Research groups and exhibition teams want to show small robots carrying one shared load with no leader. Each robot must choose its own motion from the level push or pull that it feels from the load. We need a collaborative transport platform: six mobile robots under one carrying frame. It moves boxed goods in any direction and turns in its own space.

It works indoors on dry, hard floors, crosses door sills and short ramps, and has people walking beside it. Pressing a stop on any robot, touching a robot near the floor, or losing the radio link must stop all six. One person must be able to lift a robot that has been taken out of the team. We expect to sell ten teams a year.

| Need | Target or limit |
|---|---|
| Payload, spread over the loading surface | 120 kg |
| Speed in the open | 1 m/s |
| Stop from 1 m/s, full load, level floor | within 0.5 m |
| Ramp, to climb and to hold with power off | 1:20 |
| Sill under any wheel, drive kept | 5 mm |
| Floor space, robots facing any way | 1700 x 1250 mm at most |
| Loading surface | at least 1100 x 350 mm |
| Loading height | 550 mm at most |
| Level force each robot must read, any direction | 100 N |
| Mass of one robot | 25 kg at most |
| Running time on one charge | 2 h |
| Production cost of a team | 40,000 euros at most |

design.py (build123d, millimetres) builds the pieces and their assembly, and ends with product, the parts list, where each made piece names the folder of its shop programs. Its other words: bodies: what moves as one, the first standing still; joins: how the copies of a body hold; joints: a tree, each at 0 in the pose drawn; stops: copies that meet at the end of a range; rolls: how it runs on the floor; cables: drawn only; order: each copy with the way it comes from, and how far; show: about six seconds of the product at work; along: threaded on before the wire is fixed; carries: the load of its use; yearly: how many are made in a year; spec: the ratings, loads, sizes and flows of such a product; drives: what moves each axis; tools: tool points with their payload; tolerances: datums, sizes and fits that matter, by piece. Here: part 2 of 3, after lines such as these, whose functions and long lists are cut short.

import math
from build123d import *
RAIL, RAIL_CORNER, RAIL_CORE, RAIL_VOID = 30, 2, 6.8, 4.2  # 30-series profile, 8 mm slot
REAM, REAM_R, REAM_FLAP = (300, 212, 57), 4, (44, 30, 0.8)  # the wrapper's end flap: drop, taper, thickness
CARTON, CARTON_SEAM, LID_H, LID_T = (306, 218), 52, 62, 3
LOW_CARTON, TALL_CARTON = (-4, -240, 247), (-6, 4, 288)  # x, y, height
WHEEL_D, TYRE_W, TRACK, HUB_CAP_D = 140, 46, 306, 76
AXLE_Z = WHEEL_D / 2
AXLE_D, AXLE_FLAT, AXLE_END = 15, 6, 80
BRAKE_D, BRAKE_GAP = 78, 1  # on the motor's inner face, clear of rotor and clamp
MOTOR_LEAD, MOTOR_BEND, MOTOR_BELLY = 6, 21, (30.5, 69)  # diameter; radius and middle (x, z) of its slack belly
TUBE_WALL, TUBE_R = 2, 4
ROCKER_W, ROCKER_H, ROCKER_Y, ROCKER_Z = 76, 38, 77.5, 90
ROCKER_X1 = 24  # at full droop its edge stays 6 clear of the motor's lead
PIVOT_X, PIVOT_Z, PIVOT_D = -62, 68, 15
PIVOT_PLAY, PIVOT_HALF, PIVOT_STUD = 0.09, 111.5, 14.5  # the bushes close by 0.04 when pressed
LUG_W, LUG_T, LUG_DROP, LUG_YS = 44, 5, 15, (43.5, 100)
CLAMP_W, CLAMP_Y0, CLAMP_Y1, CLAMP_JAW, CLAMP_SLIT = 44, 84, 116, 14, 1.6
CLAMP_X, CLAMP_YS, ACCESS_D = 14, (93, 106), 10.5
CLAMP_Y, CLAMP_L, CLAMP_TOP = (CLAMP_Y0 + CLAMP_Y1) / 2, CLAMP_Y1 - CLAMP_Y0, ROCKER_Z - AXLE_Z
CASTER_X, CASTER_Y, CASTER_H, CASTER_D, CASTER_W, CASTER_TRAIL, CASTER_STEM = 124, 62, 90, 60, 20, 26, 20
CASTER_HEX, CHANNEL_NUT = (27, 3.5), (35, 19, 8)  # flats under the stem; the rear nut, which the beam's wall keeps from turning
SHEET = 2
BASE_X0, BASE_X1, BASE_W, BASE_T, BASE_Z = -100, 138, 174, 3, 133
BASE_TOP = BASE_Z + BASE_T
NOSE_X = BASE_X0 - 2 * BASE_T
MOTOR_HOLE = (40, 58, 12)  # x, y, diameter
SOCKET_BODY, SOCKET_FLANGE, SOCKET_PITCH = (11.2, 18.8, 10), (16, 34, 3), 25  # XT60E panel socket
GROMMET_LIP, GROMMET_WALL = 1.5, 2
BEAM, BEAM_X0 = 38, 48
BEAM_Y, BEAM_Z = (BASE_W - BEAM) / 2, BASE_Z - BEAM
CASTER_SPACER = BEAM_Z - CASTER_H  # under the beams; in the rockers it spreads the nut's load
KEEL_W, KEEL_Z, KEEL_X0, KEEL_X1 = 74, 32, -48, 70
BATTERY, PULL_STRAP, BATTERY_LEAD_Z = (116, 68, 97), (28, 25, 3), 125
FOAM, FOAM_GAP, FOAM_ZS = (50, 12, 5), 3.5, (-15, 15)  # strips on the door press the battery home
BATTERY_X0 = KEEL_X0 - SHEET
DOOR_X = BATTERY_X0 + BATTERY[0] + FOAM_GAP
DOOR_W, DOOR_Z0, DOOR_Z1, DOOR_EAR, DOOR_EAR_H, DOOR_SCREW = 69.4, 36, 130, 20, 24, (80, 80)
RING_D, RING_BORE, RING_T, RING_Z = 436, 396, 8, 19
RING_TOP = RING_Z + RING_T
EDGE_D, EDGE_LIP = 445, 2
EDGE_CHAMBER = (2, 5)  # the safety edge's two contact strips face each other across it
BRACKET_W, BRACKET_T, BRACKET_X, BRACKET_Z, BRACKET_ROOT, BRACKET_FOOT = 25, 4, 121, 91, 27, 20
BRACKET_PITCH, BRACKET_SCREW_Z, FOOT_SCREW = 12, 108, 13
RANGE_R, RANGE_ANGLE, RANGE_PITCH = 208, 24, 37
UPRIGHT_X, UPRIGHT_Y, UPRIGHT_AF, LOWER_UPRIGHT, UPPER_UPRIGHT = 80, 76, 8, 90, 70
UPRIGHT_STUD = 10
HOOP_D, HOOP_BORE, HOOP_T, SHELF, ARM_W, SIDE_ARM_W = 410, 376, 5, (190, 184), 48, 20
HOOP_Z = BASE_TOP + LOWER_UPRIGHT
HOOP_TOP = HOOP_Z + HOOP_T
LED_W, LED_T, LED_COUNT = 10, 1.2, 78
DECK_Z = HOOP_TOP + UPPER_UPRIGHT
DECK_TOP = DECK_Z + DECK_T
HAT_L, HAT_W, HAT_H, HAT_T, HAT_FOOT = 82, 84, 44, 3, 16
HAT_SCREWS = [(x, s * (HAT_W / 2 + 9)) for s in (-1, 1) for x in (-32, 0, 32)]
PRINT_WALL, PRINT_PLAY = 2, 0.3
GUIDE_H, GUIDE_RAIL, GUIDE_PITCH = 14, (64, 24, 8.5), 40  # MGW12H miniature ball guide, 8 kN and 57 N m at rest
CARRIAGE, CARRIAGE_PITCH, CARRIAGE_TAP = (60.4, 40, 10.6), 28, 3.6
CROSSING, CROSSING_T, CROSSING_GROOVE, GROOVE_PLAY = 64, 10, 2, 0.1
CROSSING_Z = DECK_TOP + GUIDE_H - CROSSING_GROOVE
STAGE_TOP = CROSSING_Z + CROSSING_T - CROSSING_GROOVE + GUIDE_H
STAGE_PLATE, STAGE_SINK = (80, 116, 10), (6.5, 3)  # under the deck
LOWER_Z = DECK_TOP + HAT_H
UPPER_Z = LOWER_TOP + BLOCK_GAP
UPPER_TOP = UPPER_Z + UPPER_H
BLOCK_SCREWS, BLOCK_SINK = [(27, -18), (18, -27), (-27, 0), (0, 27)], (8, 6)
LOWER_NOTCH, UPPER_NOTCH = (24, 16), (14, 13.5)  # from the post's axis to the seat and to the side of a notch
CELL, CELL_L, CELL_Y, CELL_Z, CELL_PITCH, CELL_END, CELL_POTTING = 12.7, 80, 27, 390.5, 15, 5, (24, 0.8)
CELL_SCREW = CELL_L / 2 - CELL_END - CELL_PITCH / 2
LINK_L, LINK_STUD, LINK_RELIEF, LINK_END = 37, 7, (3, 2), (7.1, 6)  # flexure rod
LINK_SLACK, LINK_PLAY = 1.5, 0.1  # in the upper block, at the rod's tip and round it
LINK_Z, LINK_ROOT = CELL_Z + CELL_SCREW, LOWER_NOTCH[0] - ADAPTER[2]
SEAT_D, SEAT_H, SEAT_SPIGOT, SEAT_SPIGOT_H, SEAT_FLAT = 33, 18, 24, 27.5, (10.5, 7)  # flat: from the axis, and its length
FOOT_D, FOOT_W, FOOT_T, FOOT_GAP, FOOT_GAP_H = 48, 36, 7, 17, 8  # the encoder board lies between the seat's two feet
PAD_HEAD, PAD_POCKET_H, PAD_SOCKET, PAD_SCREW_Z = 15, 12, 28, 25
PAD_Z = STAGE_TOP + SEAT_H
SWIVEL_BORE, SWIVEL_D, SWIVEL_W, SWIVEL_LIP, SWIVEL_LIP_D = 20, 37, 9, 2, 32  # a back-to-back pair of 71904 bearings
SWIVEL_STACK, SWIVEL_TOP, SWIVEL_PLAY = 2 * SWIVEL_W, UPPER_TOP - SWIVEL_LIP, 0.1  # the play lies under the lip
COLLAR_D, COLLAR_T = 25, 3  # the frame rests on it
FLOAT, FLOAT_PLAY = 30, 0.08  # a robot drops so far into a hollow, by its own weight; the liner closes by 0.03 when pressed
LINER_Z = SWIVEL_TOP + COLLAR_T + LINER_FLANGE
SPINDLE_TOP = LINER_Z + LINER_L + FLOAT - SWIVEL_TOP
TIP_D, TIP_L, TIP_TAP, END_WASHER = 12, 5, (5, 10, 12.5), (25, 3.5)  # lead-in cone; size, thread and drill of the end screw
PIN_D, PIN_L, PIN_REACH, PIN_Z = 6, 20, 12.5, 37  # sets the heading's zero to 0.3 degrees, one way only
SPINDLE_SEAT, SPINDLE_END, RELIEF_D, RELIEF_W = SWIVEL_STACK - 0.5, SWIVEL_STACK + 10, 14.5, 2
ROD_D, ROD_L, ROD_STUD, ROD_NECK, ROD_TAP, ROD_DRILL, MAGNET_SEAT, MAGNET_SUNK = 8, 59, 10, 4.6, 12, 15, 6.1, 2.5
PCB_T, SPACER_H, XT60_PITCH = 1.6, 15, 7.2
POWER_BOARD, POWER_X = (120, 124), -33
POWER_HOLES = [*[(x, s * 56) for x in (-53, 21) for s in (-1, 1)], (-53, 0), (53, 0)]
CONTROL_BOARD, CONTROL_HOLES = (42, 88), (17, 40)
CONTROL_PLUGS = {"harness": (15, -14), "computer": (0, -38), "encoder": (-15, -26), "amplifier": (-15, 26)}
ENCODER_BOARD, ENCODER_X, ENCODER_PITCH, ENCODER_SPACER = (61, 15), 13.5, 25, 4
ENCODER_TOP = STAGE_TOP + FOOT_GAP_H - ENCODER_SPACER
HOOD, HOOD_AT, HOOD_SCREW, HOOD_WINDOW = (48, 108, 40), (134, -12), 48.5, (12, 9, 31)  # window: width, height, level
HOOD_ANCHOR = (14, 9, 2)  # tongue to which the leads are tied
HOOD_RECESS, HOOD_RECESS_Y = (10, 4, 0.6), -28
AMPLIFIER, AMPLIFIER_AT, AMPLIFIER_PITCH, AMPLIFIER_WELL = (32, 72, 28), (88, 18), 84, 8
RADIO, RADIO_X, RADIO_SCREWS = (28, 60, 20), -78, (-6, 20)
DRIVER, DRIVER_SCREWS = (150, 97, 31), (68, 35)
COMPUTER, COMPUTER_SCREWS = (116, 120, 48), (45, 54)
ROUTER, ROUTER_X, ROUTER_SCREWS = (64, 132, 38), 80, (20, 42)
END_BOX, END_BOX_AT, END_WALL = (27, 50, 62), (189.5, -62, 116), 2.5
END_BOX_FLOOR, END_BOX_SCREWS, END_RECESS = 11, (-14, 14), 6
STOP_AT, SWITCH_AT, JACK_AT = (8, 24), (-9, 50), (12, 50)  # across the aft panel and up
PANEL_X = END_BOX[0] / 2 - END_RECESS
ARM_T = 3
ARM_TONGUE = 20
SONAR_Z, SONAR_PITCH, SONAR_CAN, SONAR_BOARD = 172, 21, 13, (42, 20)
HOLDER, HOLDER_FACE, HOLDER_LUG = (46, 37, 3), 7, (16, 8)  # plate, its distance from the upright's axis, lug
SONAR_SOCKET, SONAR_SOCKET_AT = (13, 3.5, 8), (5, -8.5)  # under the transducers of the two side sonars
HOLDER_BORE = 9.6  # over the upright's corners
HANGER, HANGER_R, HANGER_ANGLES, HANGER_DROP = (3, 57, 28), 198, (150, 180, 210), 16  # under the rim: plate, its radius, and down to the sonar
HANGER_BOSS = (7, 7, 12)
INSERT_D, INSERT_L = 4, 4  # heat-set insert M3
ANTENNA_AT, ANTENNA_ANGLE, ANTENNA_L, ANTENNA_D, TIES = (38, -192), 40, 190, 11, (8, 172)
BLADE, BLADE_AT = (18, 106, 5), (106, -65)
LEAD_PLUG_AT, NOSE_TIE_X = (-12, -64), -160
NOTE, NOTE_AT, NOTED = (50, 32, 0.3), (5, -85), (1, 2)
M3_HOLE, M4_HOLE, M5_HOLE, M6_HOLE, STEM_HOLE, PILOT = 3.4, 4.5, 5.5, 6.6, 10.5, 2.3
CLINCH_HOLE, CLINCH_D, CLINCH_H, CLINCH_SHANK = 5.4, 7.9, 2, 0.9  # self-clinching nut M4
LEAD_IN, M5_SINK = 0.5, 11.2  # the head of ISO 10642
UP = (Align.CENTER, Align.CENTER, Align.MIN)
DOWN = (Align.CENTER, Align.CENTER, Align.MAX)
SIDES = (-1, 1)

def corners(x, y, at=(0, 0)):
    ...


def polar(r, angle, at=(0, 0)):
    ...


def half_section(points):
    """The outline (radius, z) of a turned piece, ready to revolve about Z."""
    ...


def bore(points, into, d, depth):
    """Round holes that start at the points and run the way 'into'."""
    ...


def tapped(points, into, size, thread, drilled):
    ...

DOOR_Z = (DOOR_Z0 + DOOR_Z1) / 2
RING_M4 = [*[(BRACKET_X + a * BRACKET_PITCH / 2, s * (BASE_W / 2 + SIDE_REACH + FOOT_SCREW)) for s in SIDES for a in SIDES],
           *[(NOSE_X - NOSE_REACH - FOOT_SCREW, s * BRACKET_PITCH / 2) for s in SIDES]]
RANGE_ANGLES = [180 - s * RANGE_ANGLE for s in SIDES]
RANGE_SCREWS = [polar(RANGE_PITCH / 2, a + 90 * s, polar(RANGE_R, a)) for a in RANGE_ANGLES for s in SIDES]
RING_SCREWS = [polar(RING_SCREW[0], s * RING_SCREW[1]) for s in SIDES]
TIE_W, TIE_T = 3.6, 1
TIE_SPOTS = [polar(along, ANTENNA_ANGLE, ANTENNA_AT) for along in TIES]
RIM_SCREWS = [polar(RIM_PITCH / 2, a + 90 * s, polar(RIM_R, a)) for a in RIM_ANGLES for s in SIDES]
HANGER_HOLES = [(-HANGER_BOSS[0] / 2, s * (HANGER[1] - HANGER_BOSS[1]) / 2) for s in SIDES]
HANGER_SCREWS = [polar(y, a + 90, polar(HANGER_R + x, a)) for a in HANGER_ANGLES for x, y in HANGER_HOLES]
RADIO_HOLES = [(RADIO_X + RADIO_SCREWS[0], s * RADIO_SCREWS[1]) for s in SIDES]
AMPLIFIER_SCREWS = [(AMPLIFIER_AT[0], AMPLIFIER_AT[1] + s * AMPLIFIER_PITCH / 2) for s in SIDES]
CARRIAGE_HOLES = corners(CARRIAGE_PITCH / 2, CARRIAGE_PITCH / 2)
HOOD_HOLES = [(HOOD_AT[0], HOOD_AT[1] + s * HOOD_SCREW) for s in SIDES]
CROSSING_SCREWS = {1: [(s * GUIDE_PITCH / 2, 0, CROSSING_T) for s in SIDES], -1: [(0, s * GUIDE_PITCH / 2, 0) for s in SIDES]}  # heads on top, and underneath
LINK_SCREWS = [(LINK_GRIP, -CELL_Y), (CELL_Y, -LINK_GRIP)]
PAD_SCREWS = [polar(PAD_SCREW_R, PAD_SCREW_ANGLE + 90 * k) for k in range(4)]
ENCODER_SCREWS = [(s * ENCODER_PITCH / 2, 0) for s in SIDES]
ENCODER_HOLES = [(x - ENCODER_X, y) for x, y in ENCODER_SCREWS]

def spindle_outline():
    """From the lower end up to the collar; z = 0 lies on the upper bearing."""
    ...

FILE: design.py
def spindle_nose():
    """From the collar up: the journal that slides in the liner, and its lead-in."""
    r = (SWIVEL_BORE - FLOAT_PLAY) / 2
    return [(r, COLLAR_T), (r, SPINDLE_TOP - TIP_L), (TIP_D / 2, SPINDLE_TOP)]


def make_spindle():
    with BuildPart() as spindle:
        revolve(half_section([(0, -SPINDLE_END), *spindle_outline(), *spindle_nose(), (0, SPINDLE_TOP)]), Axis.Z)
        bore([(-SWIVEL_BORE / 2, 0, PIN_Z)], (1, 0, 0), PIN_D, SWIVEL_BORE)
        tapped([(0, 0, SPINDLE_TOP)], (0, 0, -1), *TIP_TAP)
        tapped([(0, 0, -SPINDLE_END)], (0, 0, 1), 6, ROD_TAP, ROD_DRILL)
    return spindle.part


def make_magnet_rod():
    with BuildPart() as rod:
        revolve(half_section([(0, -ROD_L), (ROD_D / 2, -ROD_L), (ROD_D / 2, 0), (ROD_NECK / 2, 0), (ROD_NECK / 2, 2), (3, 2), (3, ROD_STUD - 0.7),
                              (2.3, ROD_STUD), (0, ROD_STUD)]), Axis.Z)
        bore([(0, 0, -ROD_L)], (0, 0, 1), MAGNET_SEAT, MAGNET_SUNK)
    return rod.part


# ================================================================ Housings and boards
def make_controller_hood():
    w, l, h = HOOD
    wide, high, level = HOOD_WINDOW
    with BuildPart() as hood:
        Box(w, l, h, align=UP)
        fillet(hood.edges().filter_by(Axis.Z), 2)
        Box(w - 2 * PRINT_WALL, l - 2 * PRINT_WALL, h - PRINT_WALL, align=UP, mode=Mode.SUBTRACT)
        with Locations(*[(0, s * (HOOD_SCREW + 0.5)) for s in SIDES]):
            Box(8, 8, SPACER_H, align=UP)
        bore([(0, s * HOOD_SCREW, 0) for s in SIDES], (0, 0, 1), PILOT, SPACER_H)
        with Locations(*[(-w / 2, CONTROL_PLUGS[name][1], level) for name in ("encoder", "amplifier")]):
            Box(4 * PRINT_WALL, wide, high, mode=Mode.SUBTRACT)
        with Locations((w / 6, -l / 2, level)):
            Box(wide + 4, 4 * PRINT_WALL, high, mode=Mode.SUBTRACT)
        with Locations((w / 6, -l / 2, level - high / 2)):
            Box(*HOOD_ANCHOR, align=(Align.CENTER, Align.MIN, Align.MAX))
        with Locations((0, HOOD_RECESS_Y, h)):
            Box(*HOOD_RECESS, align=DOWN, mode=Mode.SUBTRACT)
    return hood.part


def make_end_box():
    """Open ahead and above; its side walls guard the panel."""
    d, w, h = END_BOX
    with BuildPart() as box:
        Box(d, w, h, align=UP)
        with Locations((PANEL_X - END_WALL - d / 2, 0, END_BOX_FLOOR), (PANEL_X + d / 2, 0, END_BOX_FLOOR)):
            Box(d, w - 2 * END_WALL, h, align=UP, mode=Mode.SUBTRACT)
        fillet(box.edges().filter_by(Axis.Z).group_by(SortBy.LENGTH)[-1], 1)
        bore([(0, y, 0) for y in END_BOX_SCREWS], (0, 0, 1), PILOT, END_BOX_FLOOR)
        bore([(PANEL_X, *STOP_AT)], (-1, 0, 0), 16.4, END_WALL)  # 16 mm panel hole
        bore([(PANEL_X, *JACK_AT)], (-1, 0, 0), 8.4, END_WALL)
        with Locations((PANEL_X, *SWITCH_AT)):  # KCD1 cut-out
            Box(2 * END_WALL, 19.2, 12.9, mode=Mode.SUBTRACT)
    return box.part


END_BOX_HOLES = [(END_BOX_AT[0], END_BOX_AT[1] + y) for y in END_BOX_SCREWS]
ARM_Z = END_BOX_AT[2] - ARM_T


def make_end_box_arm():
    """Its tongue is welded into the mouth of the left caster beam."""
    (x, y, _), (d, w, _) = END_BOX_AT, END_BOX
    with BuildPart() as arm:
        with BuildSketch():
            with Locations((BASE_X1, -BEAM_Y)):
                Rectangle(2 * ARM_TONGUE, BEAM - 2 * TUBE_WALL - 0.4)
                Rectangle(x - BASE_X1, BEAM, align=(Align.MIN, Align.CENTER))
            with Locations((x, y)):
                RectangleRounded(d, w, 1)
            with Locations(*END_BOX_HOLES):
                Circle(M3_HOLE / 2, mode=Mode.SUBTRACT)
        extrude(amount=ARM_T)
    return arm.part


HOLDER_SCREW_Z = (HOLDER[1] - HOLDER_LUG[1]) / 2


def make_sonar_holder():
    """Slides down an upright, whose axis is Z, and is aimed and locked by a set screw; the sonar looks along -y."""
    w, h, t = HOLDER
    with BuildPart() as holder:
        with BuildSketch(Plane.XZ.offset(HOLDER_FACE)):
            RectangleRounded(w, h, 3)
            with Locations(*[(s * SONAR_PITCH / 2, 0) for s in SIDES]):
                Circle(SONAR_CAN / 2 + 0.2, mode=Mode.SUBTRACT)
            with Locations(SONAR_SOCKET_AT):
                Rectangle(SONAR_SOCKET[0] + 2, SONAR_SOCKET[1] + 2, mode=Mode.SUBTRACT)
        extrude(amount=t)
        with Locations(*[(0, 1.5, s * HOLDER_SCREW_Z) for s in SIDES]):
            Box(HOLDER_LUG[0], 2 * HOLDER_FACE + 3, HOLDER_LUG[1])
        Cylinder(HOLDER_BORE / 2, h, mode=Mode.SUBTRACT)
        bore([(0, -HOLDER_FACE - t, HOLDER_SCREW_Z)], (0, 1, 0), INSERT_D, HOLDER_FACE)
    return holder.part


def make_sonar_hanger():
    """Hangs from the hoop's rim at z = 0; the sonar looks along X."""
    with BuildPart() as hanger:
        Box(*HANGER, align=(Align.MIN, Align.CENTER, Align.MAX))
        fillet(hanger.edges().filter_by(Axis.X).group_by(Axis.Z)[0], 6)
        with Locations(*HANGER_HOLES):
            Box(*HANGER_BOSS, align=DOWN)
        bore([(*p, 0) for p in HANGER_HOLES], (0, 0, -1), PILOT, HANGER_BOSS[2])
        bore([(0, s * SONAR_PITCH / 2, -HANGER_DROP) for s in SIDES], (1, 0, 0), SONAR_CAN + 0.4, HANGER[0])
    return hanger.part


def make_board(size, holes):
    with BuildPart() as board:
        with BuildSketch():
            RectangleRounded(*size, 2)
            with Locations(*holes):
                Circle(1.6, mode=Mode.SUBTRACT)
        extrude(amount=PCB_T)
    return board.part


def make_power_board():
    return make_board(POWER_BOARD, POWER_HOLES)


def make_controller_board():
    return make_board(CONTROL_BOARD, corners(*CONTROL_HOLES))


def make_encoder_board():
    return make_board(ENCODER_BOARD, ENCODER_HOLES)


# ================================================================ Bought units
MOTOR_SHOULDER, MOTOR_END = CLAMP_Y1 - TRACK / 2, AXLE_END - TRACK / 2
AIR_GAP_R, DRUM_R, WHEEL_BEARING_ZS = 47, 55, (-24, 11)


def make_motor_stator():
    """5.5 inch hub motor: Z is its axis, outward, and z = 0 the middle of the tyre. Shaft, laminations and windings."""
    inner, outer = WHEEL_BEARING_ZS
    r = AXLE_D / 2 - 0.015
    with BuildPart() as stator:
        revolve(half_section([(3.5, MOTOR_END), (r - 0.5, MOTOR_END), (r, MOTOR_END + 0.5), (r, MOTOR_SHOULDER), (9.5, MOTOR_SHOULDER), (9.5, inner), (8.5, inner),
                              (8.5, inner + 10), (10.5, inner + 10), (10.5, -3), (28, -3), (28, -10), (31, -10), (32, -13), (42, -13), (43, -10), (AIR_GAP_R, -10),
                              (AIR_GAP_R, 10), (43, 10), (42, 13), (32, 13), (31, 10), (28, 10), (28, 3), (10.5, 3), (10.5, outer), (8.5, outer), (8.5, outer + 10),
                              (0, outer + 10), (0, 0), (3.5, 0)]), Axis.Z)
        with PolarLocations(AIR_GAP_R - 1, 27):
            Box(5, 2.5, 22, mode=Mode.SUBTRACT)
        with Locations((0, -AXLE_FLAT - 2, MOTOR_END)):
            Box(AXLE_D, 4, MOTOR_SHOULDER - MOTOR_END, align=UP, mode=Mode.SUBTRACT)
    return stator.part


def make_motor_rotor():
    """Drum with its magnets, and both end shields."""
    inner, outer = WHEEL_BEARING_ZS
    with BuildPart() as rotor:
        revolve(half_section([(15, inner - 1), (22, inner - 1), (26, -21), (47, -21), (47, -19), (DRUM_R, -19), (DRUM_R, 19), (47, 19), (47, 21), (43, 22), (41, 25),
                              (0, 25), (0, 22), (15, 22), (15, outer + 10), (17.5, outer + 10), (17.5, outer), (22, outer), (24, 17), (45, 17), (51, 15), (51, 10),
                              (AIR_GAP_R + 0.5, 10), (AIR_GAP_R + 0.5, -10), (51, -10), (51, -15), (45, -17), (22, -17), (22, inner + 10), (17.5, inner + 10),
                              (17.5, inner), (15, inner)]), Axis.Z)
        with PolarLocations(49, 30):
            Box(3.6, 1.2, 21, mode=Mode.SUBTRACT)
    return rotor.part


def make_motor_brake():
    """Springs clamp a disc on the rotor's hub until the coil is fed"""
    r, back, hub = BRAKE_D / 2, MOTOR_SHOULDER + BRAKE_GAP, WHEEL_BEARING_ZS[0] - 1 - BRAKE_GAP
    with BuildPart() as brake:
        revolve(half_section([(9.5, back), (r - 1, back), (r, back + 1), (r, hub + 4), (27, hub + 4), (23, hub), (9.5, hub)]), Axis.Z)
    return brake.part


def make_tyre():
    with BuildPart() as tyre:
        with BuildSketch(Plane.XZ) as section:
            with Locations((47, 0)):
                Rectangle(WHEEL_D / 2 - 47, TYRE_W, align=(Align.MIN, Align.CENTER))
            fillet(section.vertices().group_by(Axis.X)[-1], 11)
            with Locations((47, 0)):
                Rectangle(2 * (DRUM_R - 47), 38, mode=Mode.SUBTRACT)
        revolve(axis=Axis.Z)
    return tyre.part


def make_hub_cap():
    with BuildPart() as cap:
        with Locations((0, 0, 25)):
            Cylinder(HUB_CAP_D / 2, 1, align=UP)
    return cap.part


def make_ring(bore_d, d, w):
    with BuildPart() as ring:
        Cylinder(d / 2, w, align=UP)
        Hole(bore_d / 2)
    return ring.part


def make_end_washer():
    d, t = END_WASHER
    with BuildPart() as washer:
        Cylinder(d / 2, t, align=UP)
        with Locations((0, 0, t)):
            CounterSinkHole(M5_HOLE / 2, M5_SINK / 2, counter_sink_angle=90)
    return washer.part


CASTER_RIB = (13, -34, 40, 4)  # pressed into each leg: x and z of its middle, length, width
CASTER_AXLE = (CASTER_TRAIL, 0, CASTER_D / 2 - CASTER_H)


def make_caster_head():
    """Stem, spanner flats, upper race and king pin; z = 0 is the mounting face."""
    across, high = CASTER_HEX
    with BuildPart() as head:
        revolve(half_section([(0, CASTER_STEM), (4.4, CASTER_STEM), (5, CASTER_STEM - 0.6), (5, -high), (18, -high), (19, -high - 1), (19, -6), (5, -6), (5, -13.2),
                              (11, -13.2), (9, -16), (0, -16)]), Axis.Z)
        with BuildSketch():
            RegularPolygon(across / 2, 6, major_radius=False)
        extrude(amount=-high)
    return head.part


def make_caster_fork():
    x, _, z = CASTER_AXLE
    with BuildPart() as fork:
        revolve(half_section([(5.1, -6.05), (17, -6.05), (19, -7.5), (19, -8.5), (18, -9.3), (19, -10), (19, -11), (17, -13), (5.1, -13)]), Axis.Z)
        with BuildSketch(Plane.XZ.offset(13), Plane.XZ.offset(-13)):
            Polygon((-13, -11), (-13, -17), (x - 9, z - 5), (x + 10, z), (x + 8, -20), (x + 2, -11), align=None)
            with Locations((x, z)):
                Circle(10.5)
        extrude(amount=1, both=True)
        with BuildSketch(*[Plane((0, s * 14, 0), x_dir=(0, 0, 1), z_dir=(0, s, 0)).shift_origin((CASTER_RIB[0], s * 14, CASTER_RIB[1])) for s in SIDES]):
            SlotOverall(*CASTER_RIB[2:])
        extrude(amount=1.2, taper=40)
        with Locations((x / 2 + 6, 0, -12)):
            Box(x - 8, 28, 2)
        with Locations(Plane.XZ.offset(0).shift_origin((x, 0, z))):
            Cylinder(3, 30)
            with Locations((0, 0, 15.5), (0, 0, -15.5)):
                Cylinder(5, 3)
    return fork.part


def make_caster_rim():
    h = CASTER_W / 2
    with BuildPart() as rim:
        revolve(half_section([(3.05, -11.8), (7, -11.8), (8, -4), (19.5, -4), (20.5, -h), (24, -h), (24, h), (20.5, h), (19.5, 4), (8, 4), (7, 11.8), (3.05, 11.8)]), Axis.Z)
    return rim.part


def make_caster_tread():
    with BuildPart() as tread:
        with BuildSketch(Plane.XZ) as section:
            with Locations((24, 0)):
                Rectangle(CASTER_D / 2 - 24, CASTER_W, align=(Align.MIN, Align.CENTER))
            fillet(section.vertices().group_by(Axis.X)[-1], 5)
        revolve(axis=Axis.Z)
    return tread.part


def make_load_cell():
    """Stands along Z on its middle, and bends along X."""
    with BuildPart() as cell:
        Box(CELL, CELL, CELL_L)
        bore([(0, -CELL / 2, s * 4.5) for s in SIDES], (0, 1, 0), 10, CELL)
        bore([(-CELL / 2, 0, a * CELL_SCREW + b * CELL_PITCH / 2) for a in SIDES for b in SIDES], (1, 0, 0), M4_HOLE, CELL)
    return cell.part


def make_cell_potting():
    """Over the gauges."""
    long, high = CELL_POTTING
    with BuildPart() as potting:
        with BuildSketch():
            RectangleRounded(CELL - 1, long, 3)
        extrude(amount=high)
    return potting.part


GUIDE_HOLES = [(s * GUIDE_PITCH / 2, 0) for s in SIDES]


def guide_section(play):
    """The rail across, with a ball race in each side."""
    _, w, h = GUIDE_RAIL
    with BuildSketch(Plane.YZ) as section:
        Rectangle(w + 2 * play, h + play, align=(Align.CENTER, Align.MIN))
        with Locations(*[(s * w / 2, h - 2.5) for s in SIDES]):
            Circle(1.2 - play, mode=Mode.SUBTRACT)
    return section.sketch


def make_guide_rail():
    with BuildPart() as rail:
        extrude(guide_section(0), GUIDE_RAIL[0] / 2, both=True)
        with Locations(*GUIDE_HOLES):
            Hole(2.5)
    return rail.part


def make_guide_carriage():
    with BuildPart() as carriage:
        with Locations((0, 0, GUIDE_H)):
            Box(*CARRIAGE, align=DOWN)
        extrude(guide_section(0.04), CARRIAGE[0] / 2, both=True, mode=Mode.SUBTRACT)
        bore([(*p, GUIDE_H) for p in CARRIAGE_HOLES], (0, 0, -1), 3, CARRIAGE_TAP)
    return carriage.part


def make_battery():
    """Its pull strap lies in the door's middle slot."""
    with BuildPart() as battery:
        Box(*BATTERY, align=UP)
        fillet(battery.edges(), 4)
        with Locations((BATTERY[0] / 2, 0, DOOR_Z - KEEL_Z - SHEET)):
            Box(*PULL_STRAP, align=(Align.MIN, Align.CENTER, Align.CENTER))
    return battery.part


def make_servo_driver():
    """Hangs from z = 0, fins down."""
    l, w, h = DRIVER
    with BuildPart() as driver:
        Box(l, w, h, align=DOWN)
        with Locations(*[(x, 0, -h) for x in range(18, 70, 8)], *[(-x, 0, -h) for x in range(34, 70, 8)]):
            Box(4, w, 10, mode=Mode.SUBTRACT)
        bore([(*p, 0) for p in corners(*DRIVER_SCREWS)], (0, 0, -1), 4, 9)
    return driver.part


def make_computer():
    l, w, h = COMPUTER
    with BuildPart() as computer:
        Box(l, w, h, align=UP)
        fillet(computer.edges().filter_by(Axis.Z), 6)
        with Locations(*[(0, y, h) for y in range(-48, 49, 8)]):
            Box(l, 4, 12, mode=Mode.SUBTRACT)
        with Locations(*[(x, s * w / 2, 14) for x in (-10, 10, 28) for s in SIDES]):
            Box(13, 6, 6, mode=Mode.SUBTRACT)
        bore([(*p, 0) for p in corners(*COMPUTER_SCREWS)], (0, 0, 1), 4, 9)
    return computer.part


def make_router():
    l, w, h = ROUTER
    with BuildPart() as router:
        Box(l, w, h, align=UP)
        fillet(router.edges().filter_by(Axis.Z), 10)
        fillet(router.edges().group_by(Axis.Z)[-1], 3)
        with Locations(*[(l / 2, y, 18) for y in (10, 27, 44)]):
            Box(8, 14, 11, mode=Mode.SUBTRACT)
        bore([(ROUTER_SCREWS[0], s * ROUTER_SCREWS[1], 0) for s in SIDES], (0, 0, 1), 4, 10)
    return router.part


def make_amplifier():
    with BuildPart() as amplifier:
        Box(*AMPLIFIER, align=UP)
        fillet(amplifier.edges().filter_by(Axis.Z), 2)
        with Locations((0, 0, AMPLIFIER[2])):
            Box(AMPLIFIER[0] - 2 * SHEET, AMPLIFIER[1] - 2 * SHEET, AMPLIFIER_WELL, align=DOWN, mode=Mode.SUBTRACT)
        Box(16, AMPLIFIER_PITCH + 11, SHEET, align=UP)
        with Locations(*[(0, s * AMPLIFIER_PITCH / 2) for s in SIDES]):
            Hole(M4_HOLE / 2)
    return amplifier.part


def make_safety_radio():
    with BuildPart() as radio:
        Box(*RADIO, align=UP)
        fillet(radio.edges().filter_by(Axis.Z), 2)
        bore([(RADIO_SCREWS[0], s * RADIO_SCREWS[1], 0) for s in SIDES], (0, 0, 1), 4, 9)
    return radio.part


def make_sonar():
    """Its board lies behind z = 0, and the transducers look along Z."""
    with BuildPart() as sonar:
        Box(*SONAR_BOARD, PCB_T, align=DOWN)
        with Locations(*[(s * SONAR_PITCH / 2, 0) for s in SIDES]):
            Cylinder(SONAR_CAN / 2, 10, align=UP)
        bore([(s * SONAR_PITCH / 2, 0, 10) for s in SIDES], (0, 0, -1), 9, 3)
    return sonar.part


def make_range_sensor():
    with BuildPart() as sensor:
        Box(13, 30, 13, align=UP)
        fillet(sensor.edges().filter_by(Axis.X).group_by(Axis.Z)[-1], 3)
        with BuildSketch():
            SlotCenterToCenter(RANGE_PITCH, 8, rotation=90)
        extrude(amount=SHEET)
        with Locations(*[(0, s * RANGE_PITCH / 2) for s in SIDES]):
            Hole(M3_HOLE / 2)
        bore([(6.5, s * 8, 7) for s in SIDES], (-1, 0, 0), 7, 1)
    return sensor.part


def make_led_strip():
    with BuildPart() as strip:
        Cylinder(HOOP_D / 2 + LED_T, LED_W)
        Hole(HOOP_D / 2)
        with PolarLocations(HOOP_D / 2 + LED_T, LED_COUNT):
            Box(2, 5, 5)
    return strip.part


def make_safety_edge():
    with BuildPart() as edge:
        with BuildSketch(Plane.XZ) as section:
            with Locations((EDGE_D / 2, RING_T / 2)):
                Rectangle((EDGE_D - RING_D) / 2 + EDGE_LIP, RING_T + 2 * EDGE_LIP, align=(Align.MAX, Align.CENTER))
            fillet(section.vertices().group_by(Axis.X)[-1], 4)
            Rectangle(RING_D / 2, RING_T, align=(Align.MIN, Align.MIN), mode=Mode.SUBTRACT)
            with Locations(((RING_D + EDGE_D) / 4, RING_T / 2)):
                Rectangle(*EDGE_CHAMBER, mode=Mode.SUBTRACT)
        revolve(axis=Axis.Z)
    return edge.part


ANTENNA_KNEE, ANTENNA_BASE = 135, 42


def make_rod_antenna():
    """Lies along X from its hinge."""
    with BuildPart() as antenna:
        with Locations(Plane.YZ):
            Cylinder(ANTENNA_D / 2, ANTENNA_L, align=UP)
        fillet(antenna.edges().group_by(Axis.X)[-1], 4)
        with Locations(Plane((0, 0, 0), z_dir=(*polar(1, ANTENNA_KNEE), 0))):
            Cylinder(ANTENNA_D / 2 - 1, ANTENNA_BASE, align=UP)
        with Locations((0, 0, 0)):
            Cylinder(ANTENNA_D / 2 + 0.5, ANTENNA_D - 1)
    return antenna.part


def make_cable_tie():
    """Round the antenna, whose axis is X, and through the hoop plate."""
    r = ANTENNA_D / 2
    with BuildPart() as tie:
        with BuildSketch(Plane.YZ):
            for grow, mode in ((TIE_T, Mode.ADD), (0, Mode.SUBTRACT)):
                Circle(r + grow, mode=mode)
                Rectangle(2 * (r + grow), r + HOOP_T + grow, align=(Align.CENTER, Align.MAX), mode=mode)
            with Locations((0, r + 0.5)):
                Rectangle(5, 4, align=(Align.CENTER, Align.MIN))
        extrude(amount=TIE_W / 2, both=True)
    return tie.part


def make_lead_tie(w, h):
    """Round a strip of width w and the leads on it, which run along X; z = 0 is the strip's underside."""
    with BuildPart() as tie:
        with BuildSketch(Plane.YZ):
            with Locations((0, h / 2)):
                RectangleRounded(w + 2 * TIE_T, h + 2 * TIE_T, TIE_T)
                Rectangle(w, h, mode=Mode.SUBTRACT)
            with Locations((0, 0)):
                Rectangle(5, 4, align=(Align.CENTER, Align.MAX))
        extrude(amount=TIE_W / 2, both=True)
    return tie.part

def make_battery_socket():
    """Its flange lies under z = 0, and the battery's plug goes in on that side."""
    with BuildPart() as socket:
        Box(*SOCKET_FLANGE, align=DOWN)
        Box(*SOCKET_BODY, align=UP)
        fillet(socket.edges().filter_by(Axis.Z), 1.5)
        with Locations(*[(0, s * SOCKET_PITCH / 2) for s in SIDES]):
            Hole(M3_HOLE / 2)
        bore([(0, s * XT60_PITCH / 2, -SOCKET_FLANGE[2]) for s in SIDES], (0, 0, 1), 4.3, 8)
    return socket.part


def make_door_foam():
    with BuildPart() as foam:
        Box(*FOAM, align=DOWN)
    return foam.part


def make_block(size, r):
    with BuildPart() as block:
        Box(*size, align=UP)
        fillet(block.edges(), r)
    return block.part


def make_stop_button():
    with BuildPart() as button:
        revolve(half_section([(0, -28), (7, -28), (7, -12), (8, -12), (8, 0), (10, 0), (10, 4), (6, 4), (6, 9), (12, 9), (12, 13), (9, 16), (0, 17)]), Axis.Z)
    return button.part


def make_rocker_switch():
    with BuildPart() as switch:
        Box(21, 15, 2, align=UP)
        Box(19, 12.7, 11, align=DOWN)
        Box(7.8, 4.8, 17.1, align=DOWN)
        with BuildSketch(Plane.XZ):
            Polygon((-8.3, 2), (8.3, 2), (8.3, 5.1), (-8.3, 3.1), align=None)
        extrude(amount=5, both=True)
    return switch.part


def make_charge_jack():
    with BuildPart() as jack:
        revolve(half_section([(0, -13), (3.25, -13), (3.25, -8), (4, -8), (4, 0), (5, 0), (5, 2), (2.8, 2), (2.8, -7), (0, -7)]), Axis.Z)
    return jack.part


def make_hex_spacer(size, across, long, stud):
    """Female on top; below z = 0 male, or female if it has no stud."""
    with BuildPart() as spacer:
        with BuildSketch():
            RegularPolygon(across / 2, 6, major_radius=False)
        extrude(amount=long)
        if stud:
            Cylinder(size / 2, stud, align=DOWN)
        else:
            bore([(0, 0, 0)], (0, 0, 1), size, 2.6 * size)
        bore([(0, 0, long)], (0, 0, -1), size, 2.6 * size)
    return spacer.part


def make_motor_grommet():
    r, lip = MOTOR_HOLE[2] / 2, GROMMET_LIP
    with BuildPart() as grommet:
        revolve(half_section([(r - GROMMET_WALL, -lip), (r + lip / 3, -lip), (r + lip, 0), (r, 0), (r, BASE_T), (r + lip, BASE_T), (r + lip / 3, BASE_T + lip),
                              (r - GROMMET_WALL, BASE_T + lip)]), Axis.Z)
    return grommet.part


def make_end_cap():
    with BuildPart() as cap:
        with BuildSketch():
            RectangleRounded(RAIL, RAIL, RAIL_CORNER)
        extrude(amount=3)
        Cylinder(RAIL_CORE / 2 + 0.02, 8, align=DOWN)
    return cap.part


def make_slot_nut():
    """Lies along Y; z = 0 bears under the slot's lips."""
    with BuildPart() as nut:
        with BuildSketch(Plane.XZ):
            Polygon((-5.5, -4.8), (5.5, -4.8), (7.8, -2.6), (7.8, 0), (3.9, 0), (3.9, 1.6), (-3.9, 1.6), (-3.9, 0), (-7.8, 0), (-7.8, -2.6), align=None)
        extrude(amount=8, both=True)
        Hole(3)
    return nut.part


def make_channel_nut():
    with BuildPart() as nut:
        Box(*CHANNEL_NUT, align=UP)
        chamfer(nut.edges().filter_by(Axis.X), 0.8)
        Hole(5)
    return nut.part


def make_ream():
    (long, wide, high), (drop, taper, t) = REAM, REAM_FLAP
    y, top = wide / 2 - REAM_R, high - REAM_R
    with BuildPart() as ream:
        Box(*REAM, align=UP)
        fillet(ream.edges(), REAM_R)
        with BuildSketch(Plane.YZ):
            Polygon((-y, top), (taper - y, top - drop), (y - taper, top - drop), (y, top), align=None)
        extrude(amount=long / 2 + t, both=True)
    return ream.part


def make_carton(high):
    with BuildPart() as carton:
        Box(*CARTON, high - LID_T, align=UP)
        with Locations(*[(s * CARTON[0] / 2, -s * CARTON_SEAM) for s in SIDES]):
            Box(2, 1.5, high, align=UP, mode=Mode.SUBTRACT)
    return carton.part


def make_carton_lid():
    with BuildPart() as lid:
        Box(CARTON[0] + 2 * LID_T, CARTON[1] + 2 * LID_T, LID_H, align=DOWN)
        with Locations((0, 0, -LID_T)):
            Box(CARTON[0] + 1, CARTON[1] + 1, LID_H, align=DOWN, mode=Mode.SUBTRACT)
    return lid.part


def make_paper_note():
    with BuildPart() as note:
        Box(*NOTE, align=UP)
    return note.part


def make_carton_strap():
    y, high = CARTON[1] / 2 + LID_T, TALL_CARTON[2]
    with BuildPart() as strap:
        Box(12, 2 * y + 2, high + 1, align=UP)
        Box(12, 2 * y, high, align=UP, mode=Mode.SUBTRACT)
    return strap.part


# ================================================================ Fasteners
CAP_HEADS = {3: (5.5, 2.5), 4: (7, 3), 5: (8.5, 4), 6: (10, 5)}  # head diameter, key
BUTTON_HEADS = {3: (5.7, 1.65, 2), 4: (7.6, 2.2, 2.5), 8: (14, 4.4, 5)}  # head diameter, height, key


def make_screw(d, long, head, key):
    """head: its outline from the shank to the top."""
    top = head[-1][1]
    with BuildPart() as screw:
        revolve(half_section([(0, -long), (0.39 * d, -long), (d / 2, 0.11 * d - long), *head, (0, top)]), Axis.Z)
        with BuildSketch(Plane.XY.offset(top)):
            RegularPolygon(key / 2, 6, major_radius=False)
        extrude(amount=-0.55 * key, mode=Mode.SUBTRACT)
    return screw.part


def make_cap_screw(d, long):
    across, key = CAP_HEADS[d]
    return make_screw(d, long, [(d / 2, 0), (across / 2, 0), (across / 2, 0.9 * d), (across / 2 - 0.1 * d, d)], key)


def make_button_screw(d, long):
    across, high, key = BUTTON_HEADS[d]
    return make_screw(d, long, [(d / 2, 0), (across / 2, 0), (across / 2, 0.15 * high), (0.42 * across, 0.5 * high), (0.22 * across, high)], key)


def make_sunk_screw(long):
    return make_screw(5, long, [(2.5, 2.5 - M5_SINK / 2), (M5_SINK / 2, 0)], 3)


def make_set_screw(d, long):
    return make_screw(d, long, [(d / 2, 0)], d / 2)


def make_tapping_screw():
    return make_screw(2.9, 13, [(1.45, 0), (2.75, 0), (2.75, 1.4), (1.8, 2.4)], 1.8)


def make_dowel():
    with BuildPart() as dowel:
        Cylinder(PIN_D / 2, PIN_L, align=UP)
        chamfer(dowel.edges().filter_by(GeomType.CIRCLE), 0.6)
    return dowel.part


def make_nut(d, across, high, collar=0):
    with BuildPart() as nut:
        with BuildSketch():
            RegularPolygon(across / 2, 6, major_radius=False)
        extrude(amount=high)
        if collar:
            Cylinder(across / 2 - 0.5, high + collar, align=UP)
        Hole(d / 2)
    return nut.part


def make_clinch_nut():
    with BuildPart() as nut:
        Cylinder(CLINCH_D / 2, CLINCH_H, align=UP)
        Cylinder(CLINCH_HOLE / 2, CLINCH_SHANK, align=DOWN)
        Hole(2)
    return nut.part


def make_clinch_stud():
    with BuildPart() as stud:
        Cylinder(2.5, UPRIGHT_STUD, align=UP)
        chamfer(stud.edges().group_by(Axis.Z)[-1], 0.6)
    return stud.part


def make_insert():
    with BuildPart() as insert:
        Cylinder(INSERT_D / 2, INSERT_L, align=DOWN)
        Hole(1.5)
    return insert.part


def make_magnet():
    with BuildPart() as magnet:
        Cylinder(3, 3, align=UP)
    return magnet.part


# ================================================================ Where everything goes
PLACES, BODIES, JOINS, JOINTS, STOPS, DRIVES, CABLES, WHEELS = {}, {"frame": []}, [], [], [], [], [], []
X, Y, Z = Vector(1, 0, 0), Vector(0, 1, 0), Vector(0, 0, 1)


def facing(at, way, x=None):
    """The place whose Z points that way."""
    return Plane(origin=at, x_dir=x, z_dir=way).location


def on(points, z, way=Z):
    return [facing((*p, z), way, X) for p in points]


def listed(v):
    return [round(c, 4) for c in v]


class Layout:
    """Places pieces, joints and cables that are given in the coordinates of the frame or of one robot."""

    def __init__(self, label="", at=(0, 0), heading=0):
        self.label, self.heading, self.place = label, heading, Pos(*at) * Rot(Z=heading)

    def body(self, name):
        return name if name == "frame" else self.label + name

    def way(self, v):
        return listed(Vector(v).rotate(Axis.Z, self.heading))

    def point(self, p):
        return listed((self.place * Pos(*p)).position)

    def add(self, piece, *places, body="chassis"):
        names = []
        for place in places:
            PLACES.setdefault(piece, []).append(self.place * place)
            names.append(f"{piece}-{len(PLACES[piece])}")
        BODIES.setdefault(self.body(body), []).extend(names)
        return names

    def put(self, copies, way=None, travel=30):
        return {"put": copies} if way is None else {"put": copies, "from": self.way(way), "travel": travel}

    def path(self, copies, *moves):
        return {"put": copies, "path": [self.way(m) for m in moves]}

    def group(self, name, steps, way=None, travel=30):
        return [{"group": self.label + name, "steps": steps}, self.put(["@" + self.label + name], way, travel)]

    def joint(self, kind, name, parent, child, at, axis, **more):
        JOINTS.append({"name": self.label + name, "type": kind, "on": self.body(parent), "moves": self.body(child), "at": self.point(at), "axis": self.way(axis), **more})
        return self.label + name

    def hinge(self, *words, **more):
        return self.joint("hinge", *words, **more)

    def lead(self, d, colour, points, ways, bodies=()):
        """A cable with its way at each point; bodies: those of its first points, if not the chassis."""
        bodies = [*bodies, *["chassis"] * len(points)]
        CABLES.append({"d": d, "finish": f"{colour} rubber", "through": [[self.body(b), self.point(p), self.way(Vector(w).normalized())] for b, p, w in zip(bodies, points, ways)]})

    def cable(self, d, colour, points, first, last):
        """first and last: the ways in which it starts and ends."""
        spots = [Vector(p) for p in points]
        self.lead(d, colour, points, [first, *((b - a).normalized() + (c - b).normalized() for a, b, c in zip(spots, spots[1:], spots[2:])), last])


def join(how, host, *copies):
    JOINS.extend([copy, host[0], how] for names in copies for copy in names)


def hand(side):
    return "left" if side < 0 else "right"


def fit_clinch_nuts(r, host, spots, way, mouth=X):
    """spots: on the face of the sheet from which their bodies stand out that way; mouth: the side from which they are brought."""
    nuts = r.add("Clinch nut", *[facing(p, way) for p in spots])
    join("press", host, nuts)
    return r.path(nuts, way * 5, mouth * 40)


def fit_caster(r, name, carrier, at, angle, seat, nut):
    """A stem caster; its nut lies in the tube, on the level 'seat', and the stem is screwed up into it by its flats."""
    swivel = Pos(*at, CASTER_H) * Rot(Z=angle)
    axle = swivel * facing(CASTER_AXLE, Y, X)
    head = r.add("Caster head", swivel, body=carrier)
    fork = r.add("Caster fork", swivel, body=f"{name} fork")
    rim, tread = r.add("Caster rim", axle, body=f"{name} roller"), r.add("Caster tread", axle, body=f"{name} roller")
    nut = r.add(nut, Pos(*at, seat), body=carrier)
    r.hinge(f"{name} swivel", carrier, f"{name} fork", (*at, CASTER_H), Z)
    WHEELS.append([r.hinge(f"{name} roll", f"{name} fork", f"{name} roller", tuple(axle.position), Y.rotate(Axis.Z, angle)), tread[0]])
    return [r.put(nut, X * math.copysign(1, at[0]), 40), r.put(head + fork + rim + tread, -Z, 40)]


def rocker_limit(x):
    """The angle at which the tube's top and the base plate meet: at the tube's rear edge, or the plate's front edge."""
    tube, plate = ROCKER_Z + ROCKER_H - PIVOT_Z, BASE_Z - PIVOT_Z
    if x > 0:
        return math.degrees(math.asin(plate / math.hypot(x, tube)) - math.atan2(tube, x))
    return math.degrees(math.atan2(-x, plate) - math.acos(tube / math.hypot(x, plate)))


def motor_lead(s):
    """Points and ways: out of the shaft, down round a slack belly under and aft of the rocker, and up through the grommet to the driver."""
    x, y, _ = MOTOR_HOLE
    (mx, mz), belly = MOTOR_BELLY, [(polar(MOTOR_BEND, a), polar(1, a + 90)) for a in (225, 270, 315, 360, 385)]
    route = [((0, AXLE_END, AXLE_Z), (0, -1, 0)), ((4.6, 64.4, 65.3), (5, -7, -5)), *[((mx + dx, y, mz + dz), (u, 0, w)) for (dx, dz), (u, w) in belly],
             ((x, y, 102), (0, 0, 1)), ((x, y, BASE_TOP), (0, 0, 1)), ((x, 72, 188), (0, 0, 1)), ((x, 65, 205), (0, -1, 1)), ((x, DRIVER[1] / 2, 212), (0, -1, 0))]
    return [[(a, s * b, c) for a, b, c in column] for column in zip(*route)]


def fit_rocker(r, s, base, caster_angle):
    side, out = hand(s), Y * s
    rocker, wheel = f"{side} rocker", f"{side} wheel"
    tube = r.add(f"{side.title()} rocker tube", Pos(0, s * ROCKER_Y, ROCKER_Z + ROCKER_H / 2), body=rocker)
    lugs = r.add("Rocker lug", *[facing((PIVOT_X, s * (y + LUG_T / 2) + LUG_T / 2, PIVOT_Z), -Y, X) for y in LUG_YS], body=rocker)
    inner = r.add("Pivot bush", facing((PIVOT_X, s * LUG_YS[0], PIVOT_Z), out), body=rocker)
    outer = r.add("Pivot bush", facing((PIVOT_X, s * (LUG_YS[1] + LUG_T), PIVOT_Z), -out), body=rocker)
    join("weld", tube, lugs)  # TIG fillets
    join("press", lugs[:1], inner)
    join("press", lugs[1:], outer)
    washer = r.add("Washer M10", facing((PIVOT_X, s * PIVOT_HALF, PIVOT_Z), out))
    nut = r.add("Locknut M10", facing((PIVOT_X, s * (PIVOT_HALF + 2), PIVOT_Z), out))
    limits = [round(rocker_limit(x - PIVOT_X), 2) for x in (BASE_X0, ROCKER_X1)]
    pivot = r.hinge(rocker, "chassis", rocker, (PIVOT_X, s * ROCKER_Y, PIVOT_Z), -Y, range=limits)  # suspension: it swings where the floor is uneven
    STOPS.extend({"joint": pivot, "at": at, "between": tube + base} for at in limits)
    at, floor = (-CASTER_X, s * CASTER_Y), ROCKER_Z + TUBE_WALL
    caster = [r.put(r.add("Caster spacer", Pos(*at, floor), body=rocker), -X, 40), *fit_caster(r, f"{side} front caster", rocker, at, caster_angle, floor + CASTER_SPACER, "Locknut M10")]

    clamp = r.add("Axle clamp", Pos(0, s * CLAMP_Y, AXLE_Z) * Rot(Z=0 if s > 0 else 180), body=rocker)
    screws = r.add("Cap screw M6x35, thread lock", *on([(a * CLAMP_X, s * y) for a in SIDES for y in CLAMP_YS], ROCKER_Z + TUBE_WALL), body=rocker)
    key = r.add("Set screw M6x8, thread lock", *on([(0, s * CLAMP_Y)], AXLE_Z - AXLE_FLAT - 8, -Z), body=rocker)
    hub = facing((0, s * TRACK / 2, AXLE_Z), out, X * -s)
    seats = [hub * Pos(Z=z) for z in WHEEL_BEARING_ZS]
    stator, rotor, tyre = r.add("Motor stator", hub, body=rocker), r.add("Motor rotor", hub, body=wheel), r.add("Tyre", hub, body=wheel)
    motor = stator + r.add("Motor brake", hub, body=rocker) + rotor + tyre + r.add("Hub cap", hub, body=wheel)
    motor += r.add("Wheel bearing inner", *seats, body=rocker) + r.add("Wheel bearing outer", *seats, body=wheel)
    join("clamp", clamp, stator)
    axle = r.hinge(wheel, rocker, wheel, (0, s * TRACK / 2, AXLE_Z), Y)
    WHEELS.append([axle, tyre[0]])
    DRIVES.append({"joint": axle, "by": stator + rotor, "rated": 3.5, "peak": 10.5, "speed": 1200, "brake": True})
    r.lead(MOTOR_LEAD, "black", *motor_lead(s), [rocker] * 3)
    return [*r.group(rocker, [r.put(tube), r.put(lugs, -Z), r.put(inner, -out, 15), r.put(outer, out, 15), *caster], out, 110), r.put(washer, out, 25), r.put(nut, out, 25),
            r.put(clamp, -Z), r.put(motor, out, 60), r.put(screws, Z, 90), r.put(key, -Z, 15)]


def fit_board(r, name, at, holes, z):
    """A board on brass spacers that stand on the level z."""
    spots = [(at[0] + x, at[1] + y) for x, y in holes]
    return [r.put(r.add("Board spacer", *on(spots, z)), Z, 15), r.put(r.add(name, Pos(*at, z + SPACER_H)), Z, 90),
            r.put(r.add("Button screw M3x6, thread lock", *on(spots, z + SPACER_H + PCB_T)), Z, 15)]


def fit_stage(r):
    """Two crossed ball guides take the post's weight, tilt and twist, and leave only the level force to the load cells."""
    stage, carriages = [r.put(r.add("Cross plate", Pos(Z=CROSSING_Z)))], []
    for s, along in ((-1, X), (1, Y)):
        at = facing((0, 0, CROSSING_Z + CROSSING_T / 2 + s * (CROSSING_T / 2 - CROSSING_GROOVE)), Z * s, along)
        heads = [facing((x, y, CROSSING_Z + z), Z * -s, X) for x, y, z in CROSSING_SCREWS[-s]]
        stage += [r.put(r.add("Guide rail", at), Z * s), r.put(r.add("Sunk screw M5x16, thread lock", *heads), Z * -s)]
        carriages.append(r.put(r.add("Guide carriage", at), along, 70))
    under = ENCODER_TOP - PCB_T
    seat = [r.put(r.add("Thrust seat", Pos(Z=STAGE_TOP))), r.put(r.add("Encoder spacer", *on(ENCODER_SCREWS, ENCODER_TOP)), -Z, 15),
            r.put(r.add("Encoder board", Pos(ENCODER_X, 0, under)), -Z), r.put(r.add("Button screw M3x10, thread lock", *on(ENCODER_SCREWS, under, -Z)), -Z, 20)]
    low = DECK_Z - STAGE_PLATE[2]
    return [r.put(r.add("Encoder cover", Pos(Z=DECK_TOP)), Z), *r.group("stage", stage + carriages, Z, 50), r.put(r.add("Stage plate", Pos(Z=low)), -Z),
            r.put(r.add("Cap screw M3x14, thread lock", *on(CARRIAGE_HOLES, low + STAGE_SINK[1], -Z)), -Z, 20), *r.group("seat", seat, Z),
            r.put(r.add("Button screw M3x10, thread lock", *on(CARRIAGE_HOLES, STAGE_TOP + FOOT_T)), Z, 50)]


def fit_swivel(r):
    at = Rot(Z=-r.heading) * Pos(Z=SWIVEL_TOP)
    upper, spindle = r.add("Upper block", Pos(Z=UPPER_Z)), r.add("Spindle", at, body="spindle")
    pin = r.add("Clocking pin", at * facing((PIN_REACH - PIN_L, 0, PIN_Z), X), body="spindle")
    join("press", spindle, pin)  # m6 in H7, drawn at one size
    nose = [r.put(spindle), r.put(pin, X.rotate(Axis.Z, -r.heading))]
    steps = [r.put(upper)]
    for z in (SWIVEL_TOP - SWIVEL_W, SWIVEL_TOP - SWIVEL_STACK):
        outer, inner = r.add("Swivel bearing outer", Pos(Z=z)), r.add("Swivel bearing inner", Pos(Z=z), body="spindle")
        join("press", upper, outer)  # K7 and k5 seats, drawn at the bearings' own sizes; lip, pad, shoulder and nut hold the rings
        join("press", spindle, inner)
        steps.append(r.put(outer + inner, -Z, 40))
    rod = r.add("Magnet rod", Pos(Z=SWIVEL_TOP - SPINDLE_END), body="spindle")
    magnet = r.add("Encoder magnet", Pos(Z=SWIVEL_TOP - SPINDLE_END - ROD_L + MAGNET_SUNK - 3), body="spindle")
    join("glue", rod, magnet)  # the rod itself goes in with thread lock
    r.joint("slide", "float", "frame", "spindle", (0, 0, LINER_Z), Z, range=[-FLOAT, 0])
    r.hinge("post", "spindle", "chassis", (0, 0, UPPER_TOP), Z)
    return [*steps, *r.group("spindle", nose, Z, 45), r.put(r.add("Spindle nut, thread lock", *on([(0, 0)], SWIVEL_TOP - SWIVEL_STACK, -Z), body="spindle"), -Z),
            r.put(rod, -Z), r.put(magnet, -Z, 10), r.put(r.add("Thrust pad", Pos(Z=PAD_Z)), -Z, 90),
            r.put(r.add("Button screw M3x12, thread lock", *on(PAD_SCREWS, UPPER_Z, -Z)), -Z, 70)]


def fit_cell(r, name, out, across):
    """A load cell with its adapter and flexure rod, which goes in with thread lock, and is tightened by its flats to 1.2 N m."""
    def spot(along, z, way=out):
        return facing(out * along + across * CELL_Y + Z * z, way, across)

    def screws(piece, z):
        return r.add(piece, *[spot(LOWER_NOTCH[0] + CELL, z + s * CELL_PITCH / 2) for s in SIDES])

    cell = r.add("Load cell", facing(out * (LOWER_NOTCH[0] + CELL / 2) + across * CELL_Y + Z * CELL_Z, Z, out))
    potting = r.add("Cell potting", spot(LOWER_NOTCH[0], CELL_Z, -out), spot(LOWER_NOTCH[0] + CELL, CELL_Z))
    join("glue", cell, potting)  # as it is sold
    steps = [r.put(cell + potting), r.put(r.add("Cell adapter", spot(LINK_ROOT, LINK_Z)), -out), r.put(screws("Cap screw M4x20, thread lock", LINK_Z), out),
             r.put(r.add("Flexure rod", spot(LINK_ROOT, LINK_Z, -out)), -out, 15)]
    return [*r.group(name, steps, out, 65), r.put(screws("Button screw M4x25, thread lock", CELL_Z - CELL_SCREW), out, 35)]


def fit_post(r):
    hat = [r.put(r.add("Post bracket", Pos(Z=DECK_TOP))), r.put(r.add("Lower block", Pos(Z=LOWER_Z)), Z),
           r.put(r.add("Cap screw M5x12, thread lock", *on(BLOCK_SCREWS, LOWER_Z - HAT_T, -Z)), -Z, 60)]
    # A split shim centres the pad in the lower block while the rods' set screws are tightened, and is then drawn out.
    return [*fit_stage(r), *r.group("hat", hat, Z, 90), r.put(r.add("Cap screw M4x16, thread lock", *on(HAT_SCREWS, DECK_TOP + HAT_T)), Z, 25),
            *r.group("swivel", fit_swivel(r), Z, 80), r.put(r.add("Set screw M5x8, thread lock", facing((SEAT_FLAT[0] + 8, 0, PAD_Z + PAD_SCREW_Z), X)), X, 30),
            *fit_cell(r, "fore cell", -X, -Y), *fit_cell(r, "side cell", Y, X),
            r.put(r.add("Set screw M4x10, thread lock", *on(LINK_SCREWS, LINK_Z + (LINK_END[0] - LINK_PLAY) / 2 + 10)), Z, 20)]


def fit_deck(r, noted):
    deck, plug = r.add("Deck", Pos(Z=DECK_Z)), r.add("Lead plug", Pos(*LEAD_PLUG_AT, DECK_TOP))
    note = r.add("Paper note", Pos(*NOTE_AT, DECK_TOP)) if noted else []
    join("glue", deck, plug, note)  # foam tape, and the note's own gum
    hood, at = r.add("Controller hood", Pos(*HOOD_AT, DECK_TOP)), Pos(*HOOD_AT, DECK_TOP + HOOD_WINDOW[2] - HOOD_WINDOW[1] / 2 - HOOD_ANCHOR[2])
    tie = r.add("Hood tie", at * Pos(HOOD[0] / 6, (HOOD_ANCHOR[1] - HOOD[1]) / 2) * Rot(Z=90))
    join("tie", hood, tie)
    return [r.put(deck), *fit_post(r), r.put(r.add("Amplifier", Pos(*AMPLIFIER_AT, DECK_TOP)), Z),
            r.put(r.add("Cap screw M4x6, thread lock", *on(AMPLIFIER_SCREWS, DECK_TOP + SHEET)), Z, 20),
            *fit_board(r, "Controller board", HOOD_AT, corners(*CONTROL_HOLES), DECK_TOP),
            *r.group("hood", [r.put(hood), {"put": tie, "in_place": "tied"}], Z, 50), r.put(r.add("Tapping screw", *on(HOOD_HOLES, DECK_Z, -Z)), -Z, 20), r.put(plug + note, Z, 10)]


def fit_hoop(r):
    hoop, strip = r.add("Hoop plate", Pos(Z=HOOP_Z)), r.add("LED strip", Pos(Z=HOOP_Z + HOOP_T / 2))
    level = HOOP_TOP + ANTENNA_D / 2
    rod, blade = r.add("Rod antenna", Pos(*ANTENNA_AT, level) * Rot(Z=ANTENNA_ANGLE)), r.add("Blade antenna", Pos(*BLADE_AT, HOOP_TOP))
    ties = r.add("Cable tie", *[Pos(*spot, level) * Rot(Z=ANTENNA_ANGLE) for spot in TIE_SPOTS])
    join("glue", hoop, strip, blade)  # their own adhesive backs
    join("tie", hoop, ties)
    join("tie", rod, ties)
    units = []
    for name, x, screws, seat, face, way in (("Computer", 0, corners(*COMPUTER_SCREWS), HOOP_TOP, HOOP_Z, -Z), ("Safety radio", RADIO_X, RADIO_HOLES, HOOP_TOP, HOOP_Z, -Z),
                                             ("Servo driver", 0, corners(*DRIVER_SCREWS), HOOP_Z, HOOP_TOP, Z)):
        units += [r.put(r.add(name, Pos(x, 0, seat)), -way), r.put(r.add("Button screw M4x12, thread lock", *on(screws, face, way)), way, 20)]
    for number, angle in enumerate(HANGER_ANGLES, 1):
        at = Rot(Z=angle) * Pos(HANGER_R, 0, HOOP_Z)
        hanger, sonar = r.add("Sonar hanger", at), r.add("Sonar", at * facing((0, 0, -HANGER_DROP), X, Y))
        join("glue", hanger, sonar)  # hot-melt
        units += r.group(f"rim sonar {number}", [r.put(hanger), r.put(sonar, -X.rotate(Axis.Z, angle))], -Z)
    screws = r.add("Tapping screw", *on(HANGER_SCREWS, HOOP_TOP)) + r.add("Cap screw M4x6, thread lock", *on(RIM_SCREWS, HOOP_TOP))
    return [r.put(hoop), *units, r.put(screws, Z, 20), {"put": strip, "in_place": "wound"}, r.put(rod + blade, Z), {"put": ties, "in_place": "tied"}]


def fit_floor_ring(r):
    ring, edge = r.add("Floor ring", Pos(Z=RING_Z)), r.add("Safety edge", Pos(Z=RING_Z))
    join("clamp", ring, edge)
    steps, brackets = [], []
    for name, root, out in (*[("Side bracket", Vector(BRACKET_X, s * BASE_W / 2), Y * s) for s in SIDES], ("Nose bracket", Vector(NOSE_X, 0), -X)):
        brackets += r.add(name, facing(root + Z * RING_TOP, Z, out))
        heads = [facing(root + out * BRACKET_T + out.cross(Z) * s * BRACKET_PITCH / 2 + Z * BRACKET_SCREW_Z, out) for s in SIDES]
        steps += [r.put(brackets[-1:], out), r.put(r.add("Cap screw M4x10, thread lock", *heads), out, 20)]
    tie = r.add("Nose tie", Pos(NOSE_TIE_X, 0, BRACKET_Z))
    join("tie", brackets[-1:], tie)
    return [*steps, *r.group("floor ring", [r.put(ring), {"put": edge, "in_place": "wound"}, r.put(r.add("Range sensor", *[Pos(*polar(RANGE_R, a), RING_TOP) * Rot(Z=a) for a in RANGE_ANGLES]), Z),
                                            r.put(r.add("Cap screw M3x10", *on(RANGE_SCREWS, RING_TOP + SHEET)) + r.add("Button screw M3x6", *on(RING_SCREWS, RING_TOP)), Z, 20)], -Z, 45),
            r.put(r.add("Cap screw M4x12", *on(RING_M4, RING_TOP + BRACKET_T)), Z, 20), {"put": tie, "in_place": "tied"}]


def fit_end_box(r):
    at = Pos(*END_BOX_AT)
    box, switch = r.add("End box", at), r.add("Main switch", at * facing((PANEL_X, *SWITCH_AT), X, Y))
    join("snap", box, switch)
    steps = [r.put(box), r.put(switch, X)]
    for name, nut, spot in (("Stop button", "Stop button nut", STOP_AT), ("Charge jack", "Jack nut", JACK_AT)):
        steps += [r.put(r.add(name, at * facing((PANEL_X, *spot), X)), X, 40), r.put(r.add(nut, at * facing((PANEL_X - END_WALL, *spot), -X)), -X, 40)]
    return [*r.group("end box", steps, Z), r.put(r.add("Tapping screw", *on(END_BOX_HOLES, ARM_Z, -Z)), -Z, 20)]


def fit_battery(r):
    """It slides in from aft, under the router and past the end box, and is plugged in there."""
    at = facing((DOOR_X, 0, DOOR_Z), X, Y)
    door, foam = r.add("Battery door", at), r.add("Door foam", *[at * Pos(0, z) for z in FOAM_ZS])
    join("glue", door, foam)  # its own adhesive back
    nuts = [fit_clinch_nuts(r, door, [(DOOR_SCREW[0], s * (DOOR_W / 2 - SHEET), DOOR_SCREW[1])], Y * -s) for s in SIDES]
    return [r.put(r.add("Battery", Pos(BATTERY_X0 + BATTERY[0] / 2, 0, KEEL_Z + SHEET)), X, 280), *r.group("door", [r.put(door), *nuts, r.put(foam, -X, 10)], X, 160),
            *[r.put(r.add("Cap screw M4x8, thread lock", facing((DOOR_SCREW[0], s * KEEL_W / 2, DOOR_SCREW[1]), Y * s)), Y * s, 20) for s in SIDES]]


def fit_sonar(r, s):
    at = Pos(-UPRIGHT_X, s * UPRIGHT_Y, SONAR_Z) * Rot(Z=0 if s < 0 else 180)
    holder, sonar = r.add("Sonar holder", at), r.add("Sonar", at * facing((0, -HOLDER_FACE, 0), -Y, X))
    socket = r.add("Sonar socket", at * facing((SONAR_SOCKET_AT[0], -HOLDER_FACE, SONAR_SOCKET_AT[1]), -Y, X))
    join("glue", holder, sonar)  # hot-melt
    insert = r.add("Insert", at * facing((0, -HOLDER_FACE - HOLDER[2], HOLDER_SCREW_Z), -Y))
    join("press", holder, insert)  # knurled, and melted in with a hot tip
    screw = r.add("Set screw M3x6, thread lock", at * facing((0, -UPRIGHT_AF / 2 - 6, HOLDER_SCREW_Z), -Y))
    return [*r.group(f"{hand(s)} sonar", [r.put(holder), r.put(insert, Y * s, 10), r.put(sonar + socket, Y * -s)], Z, 80), r.put(screw, Y * s, 15)]
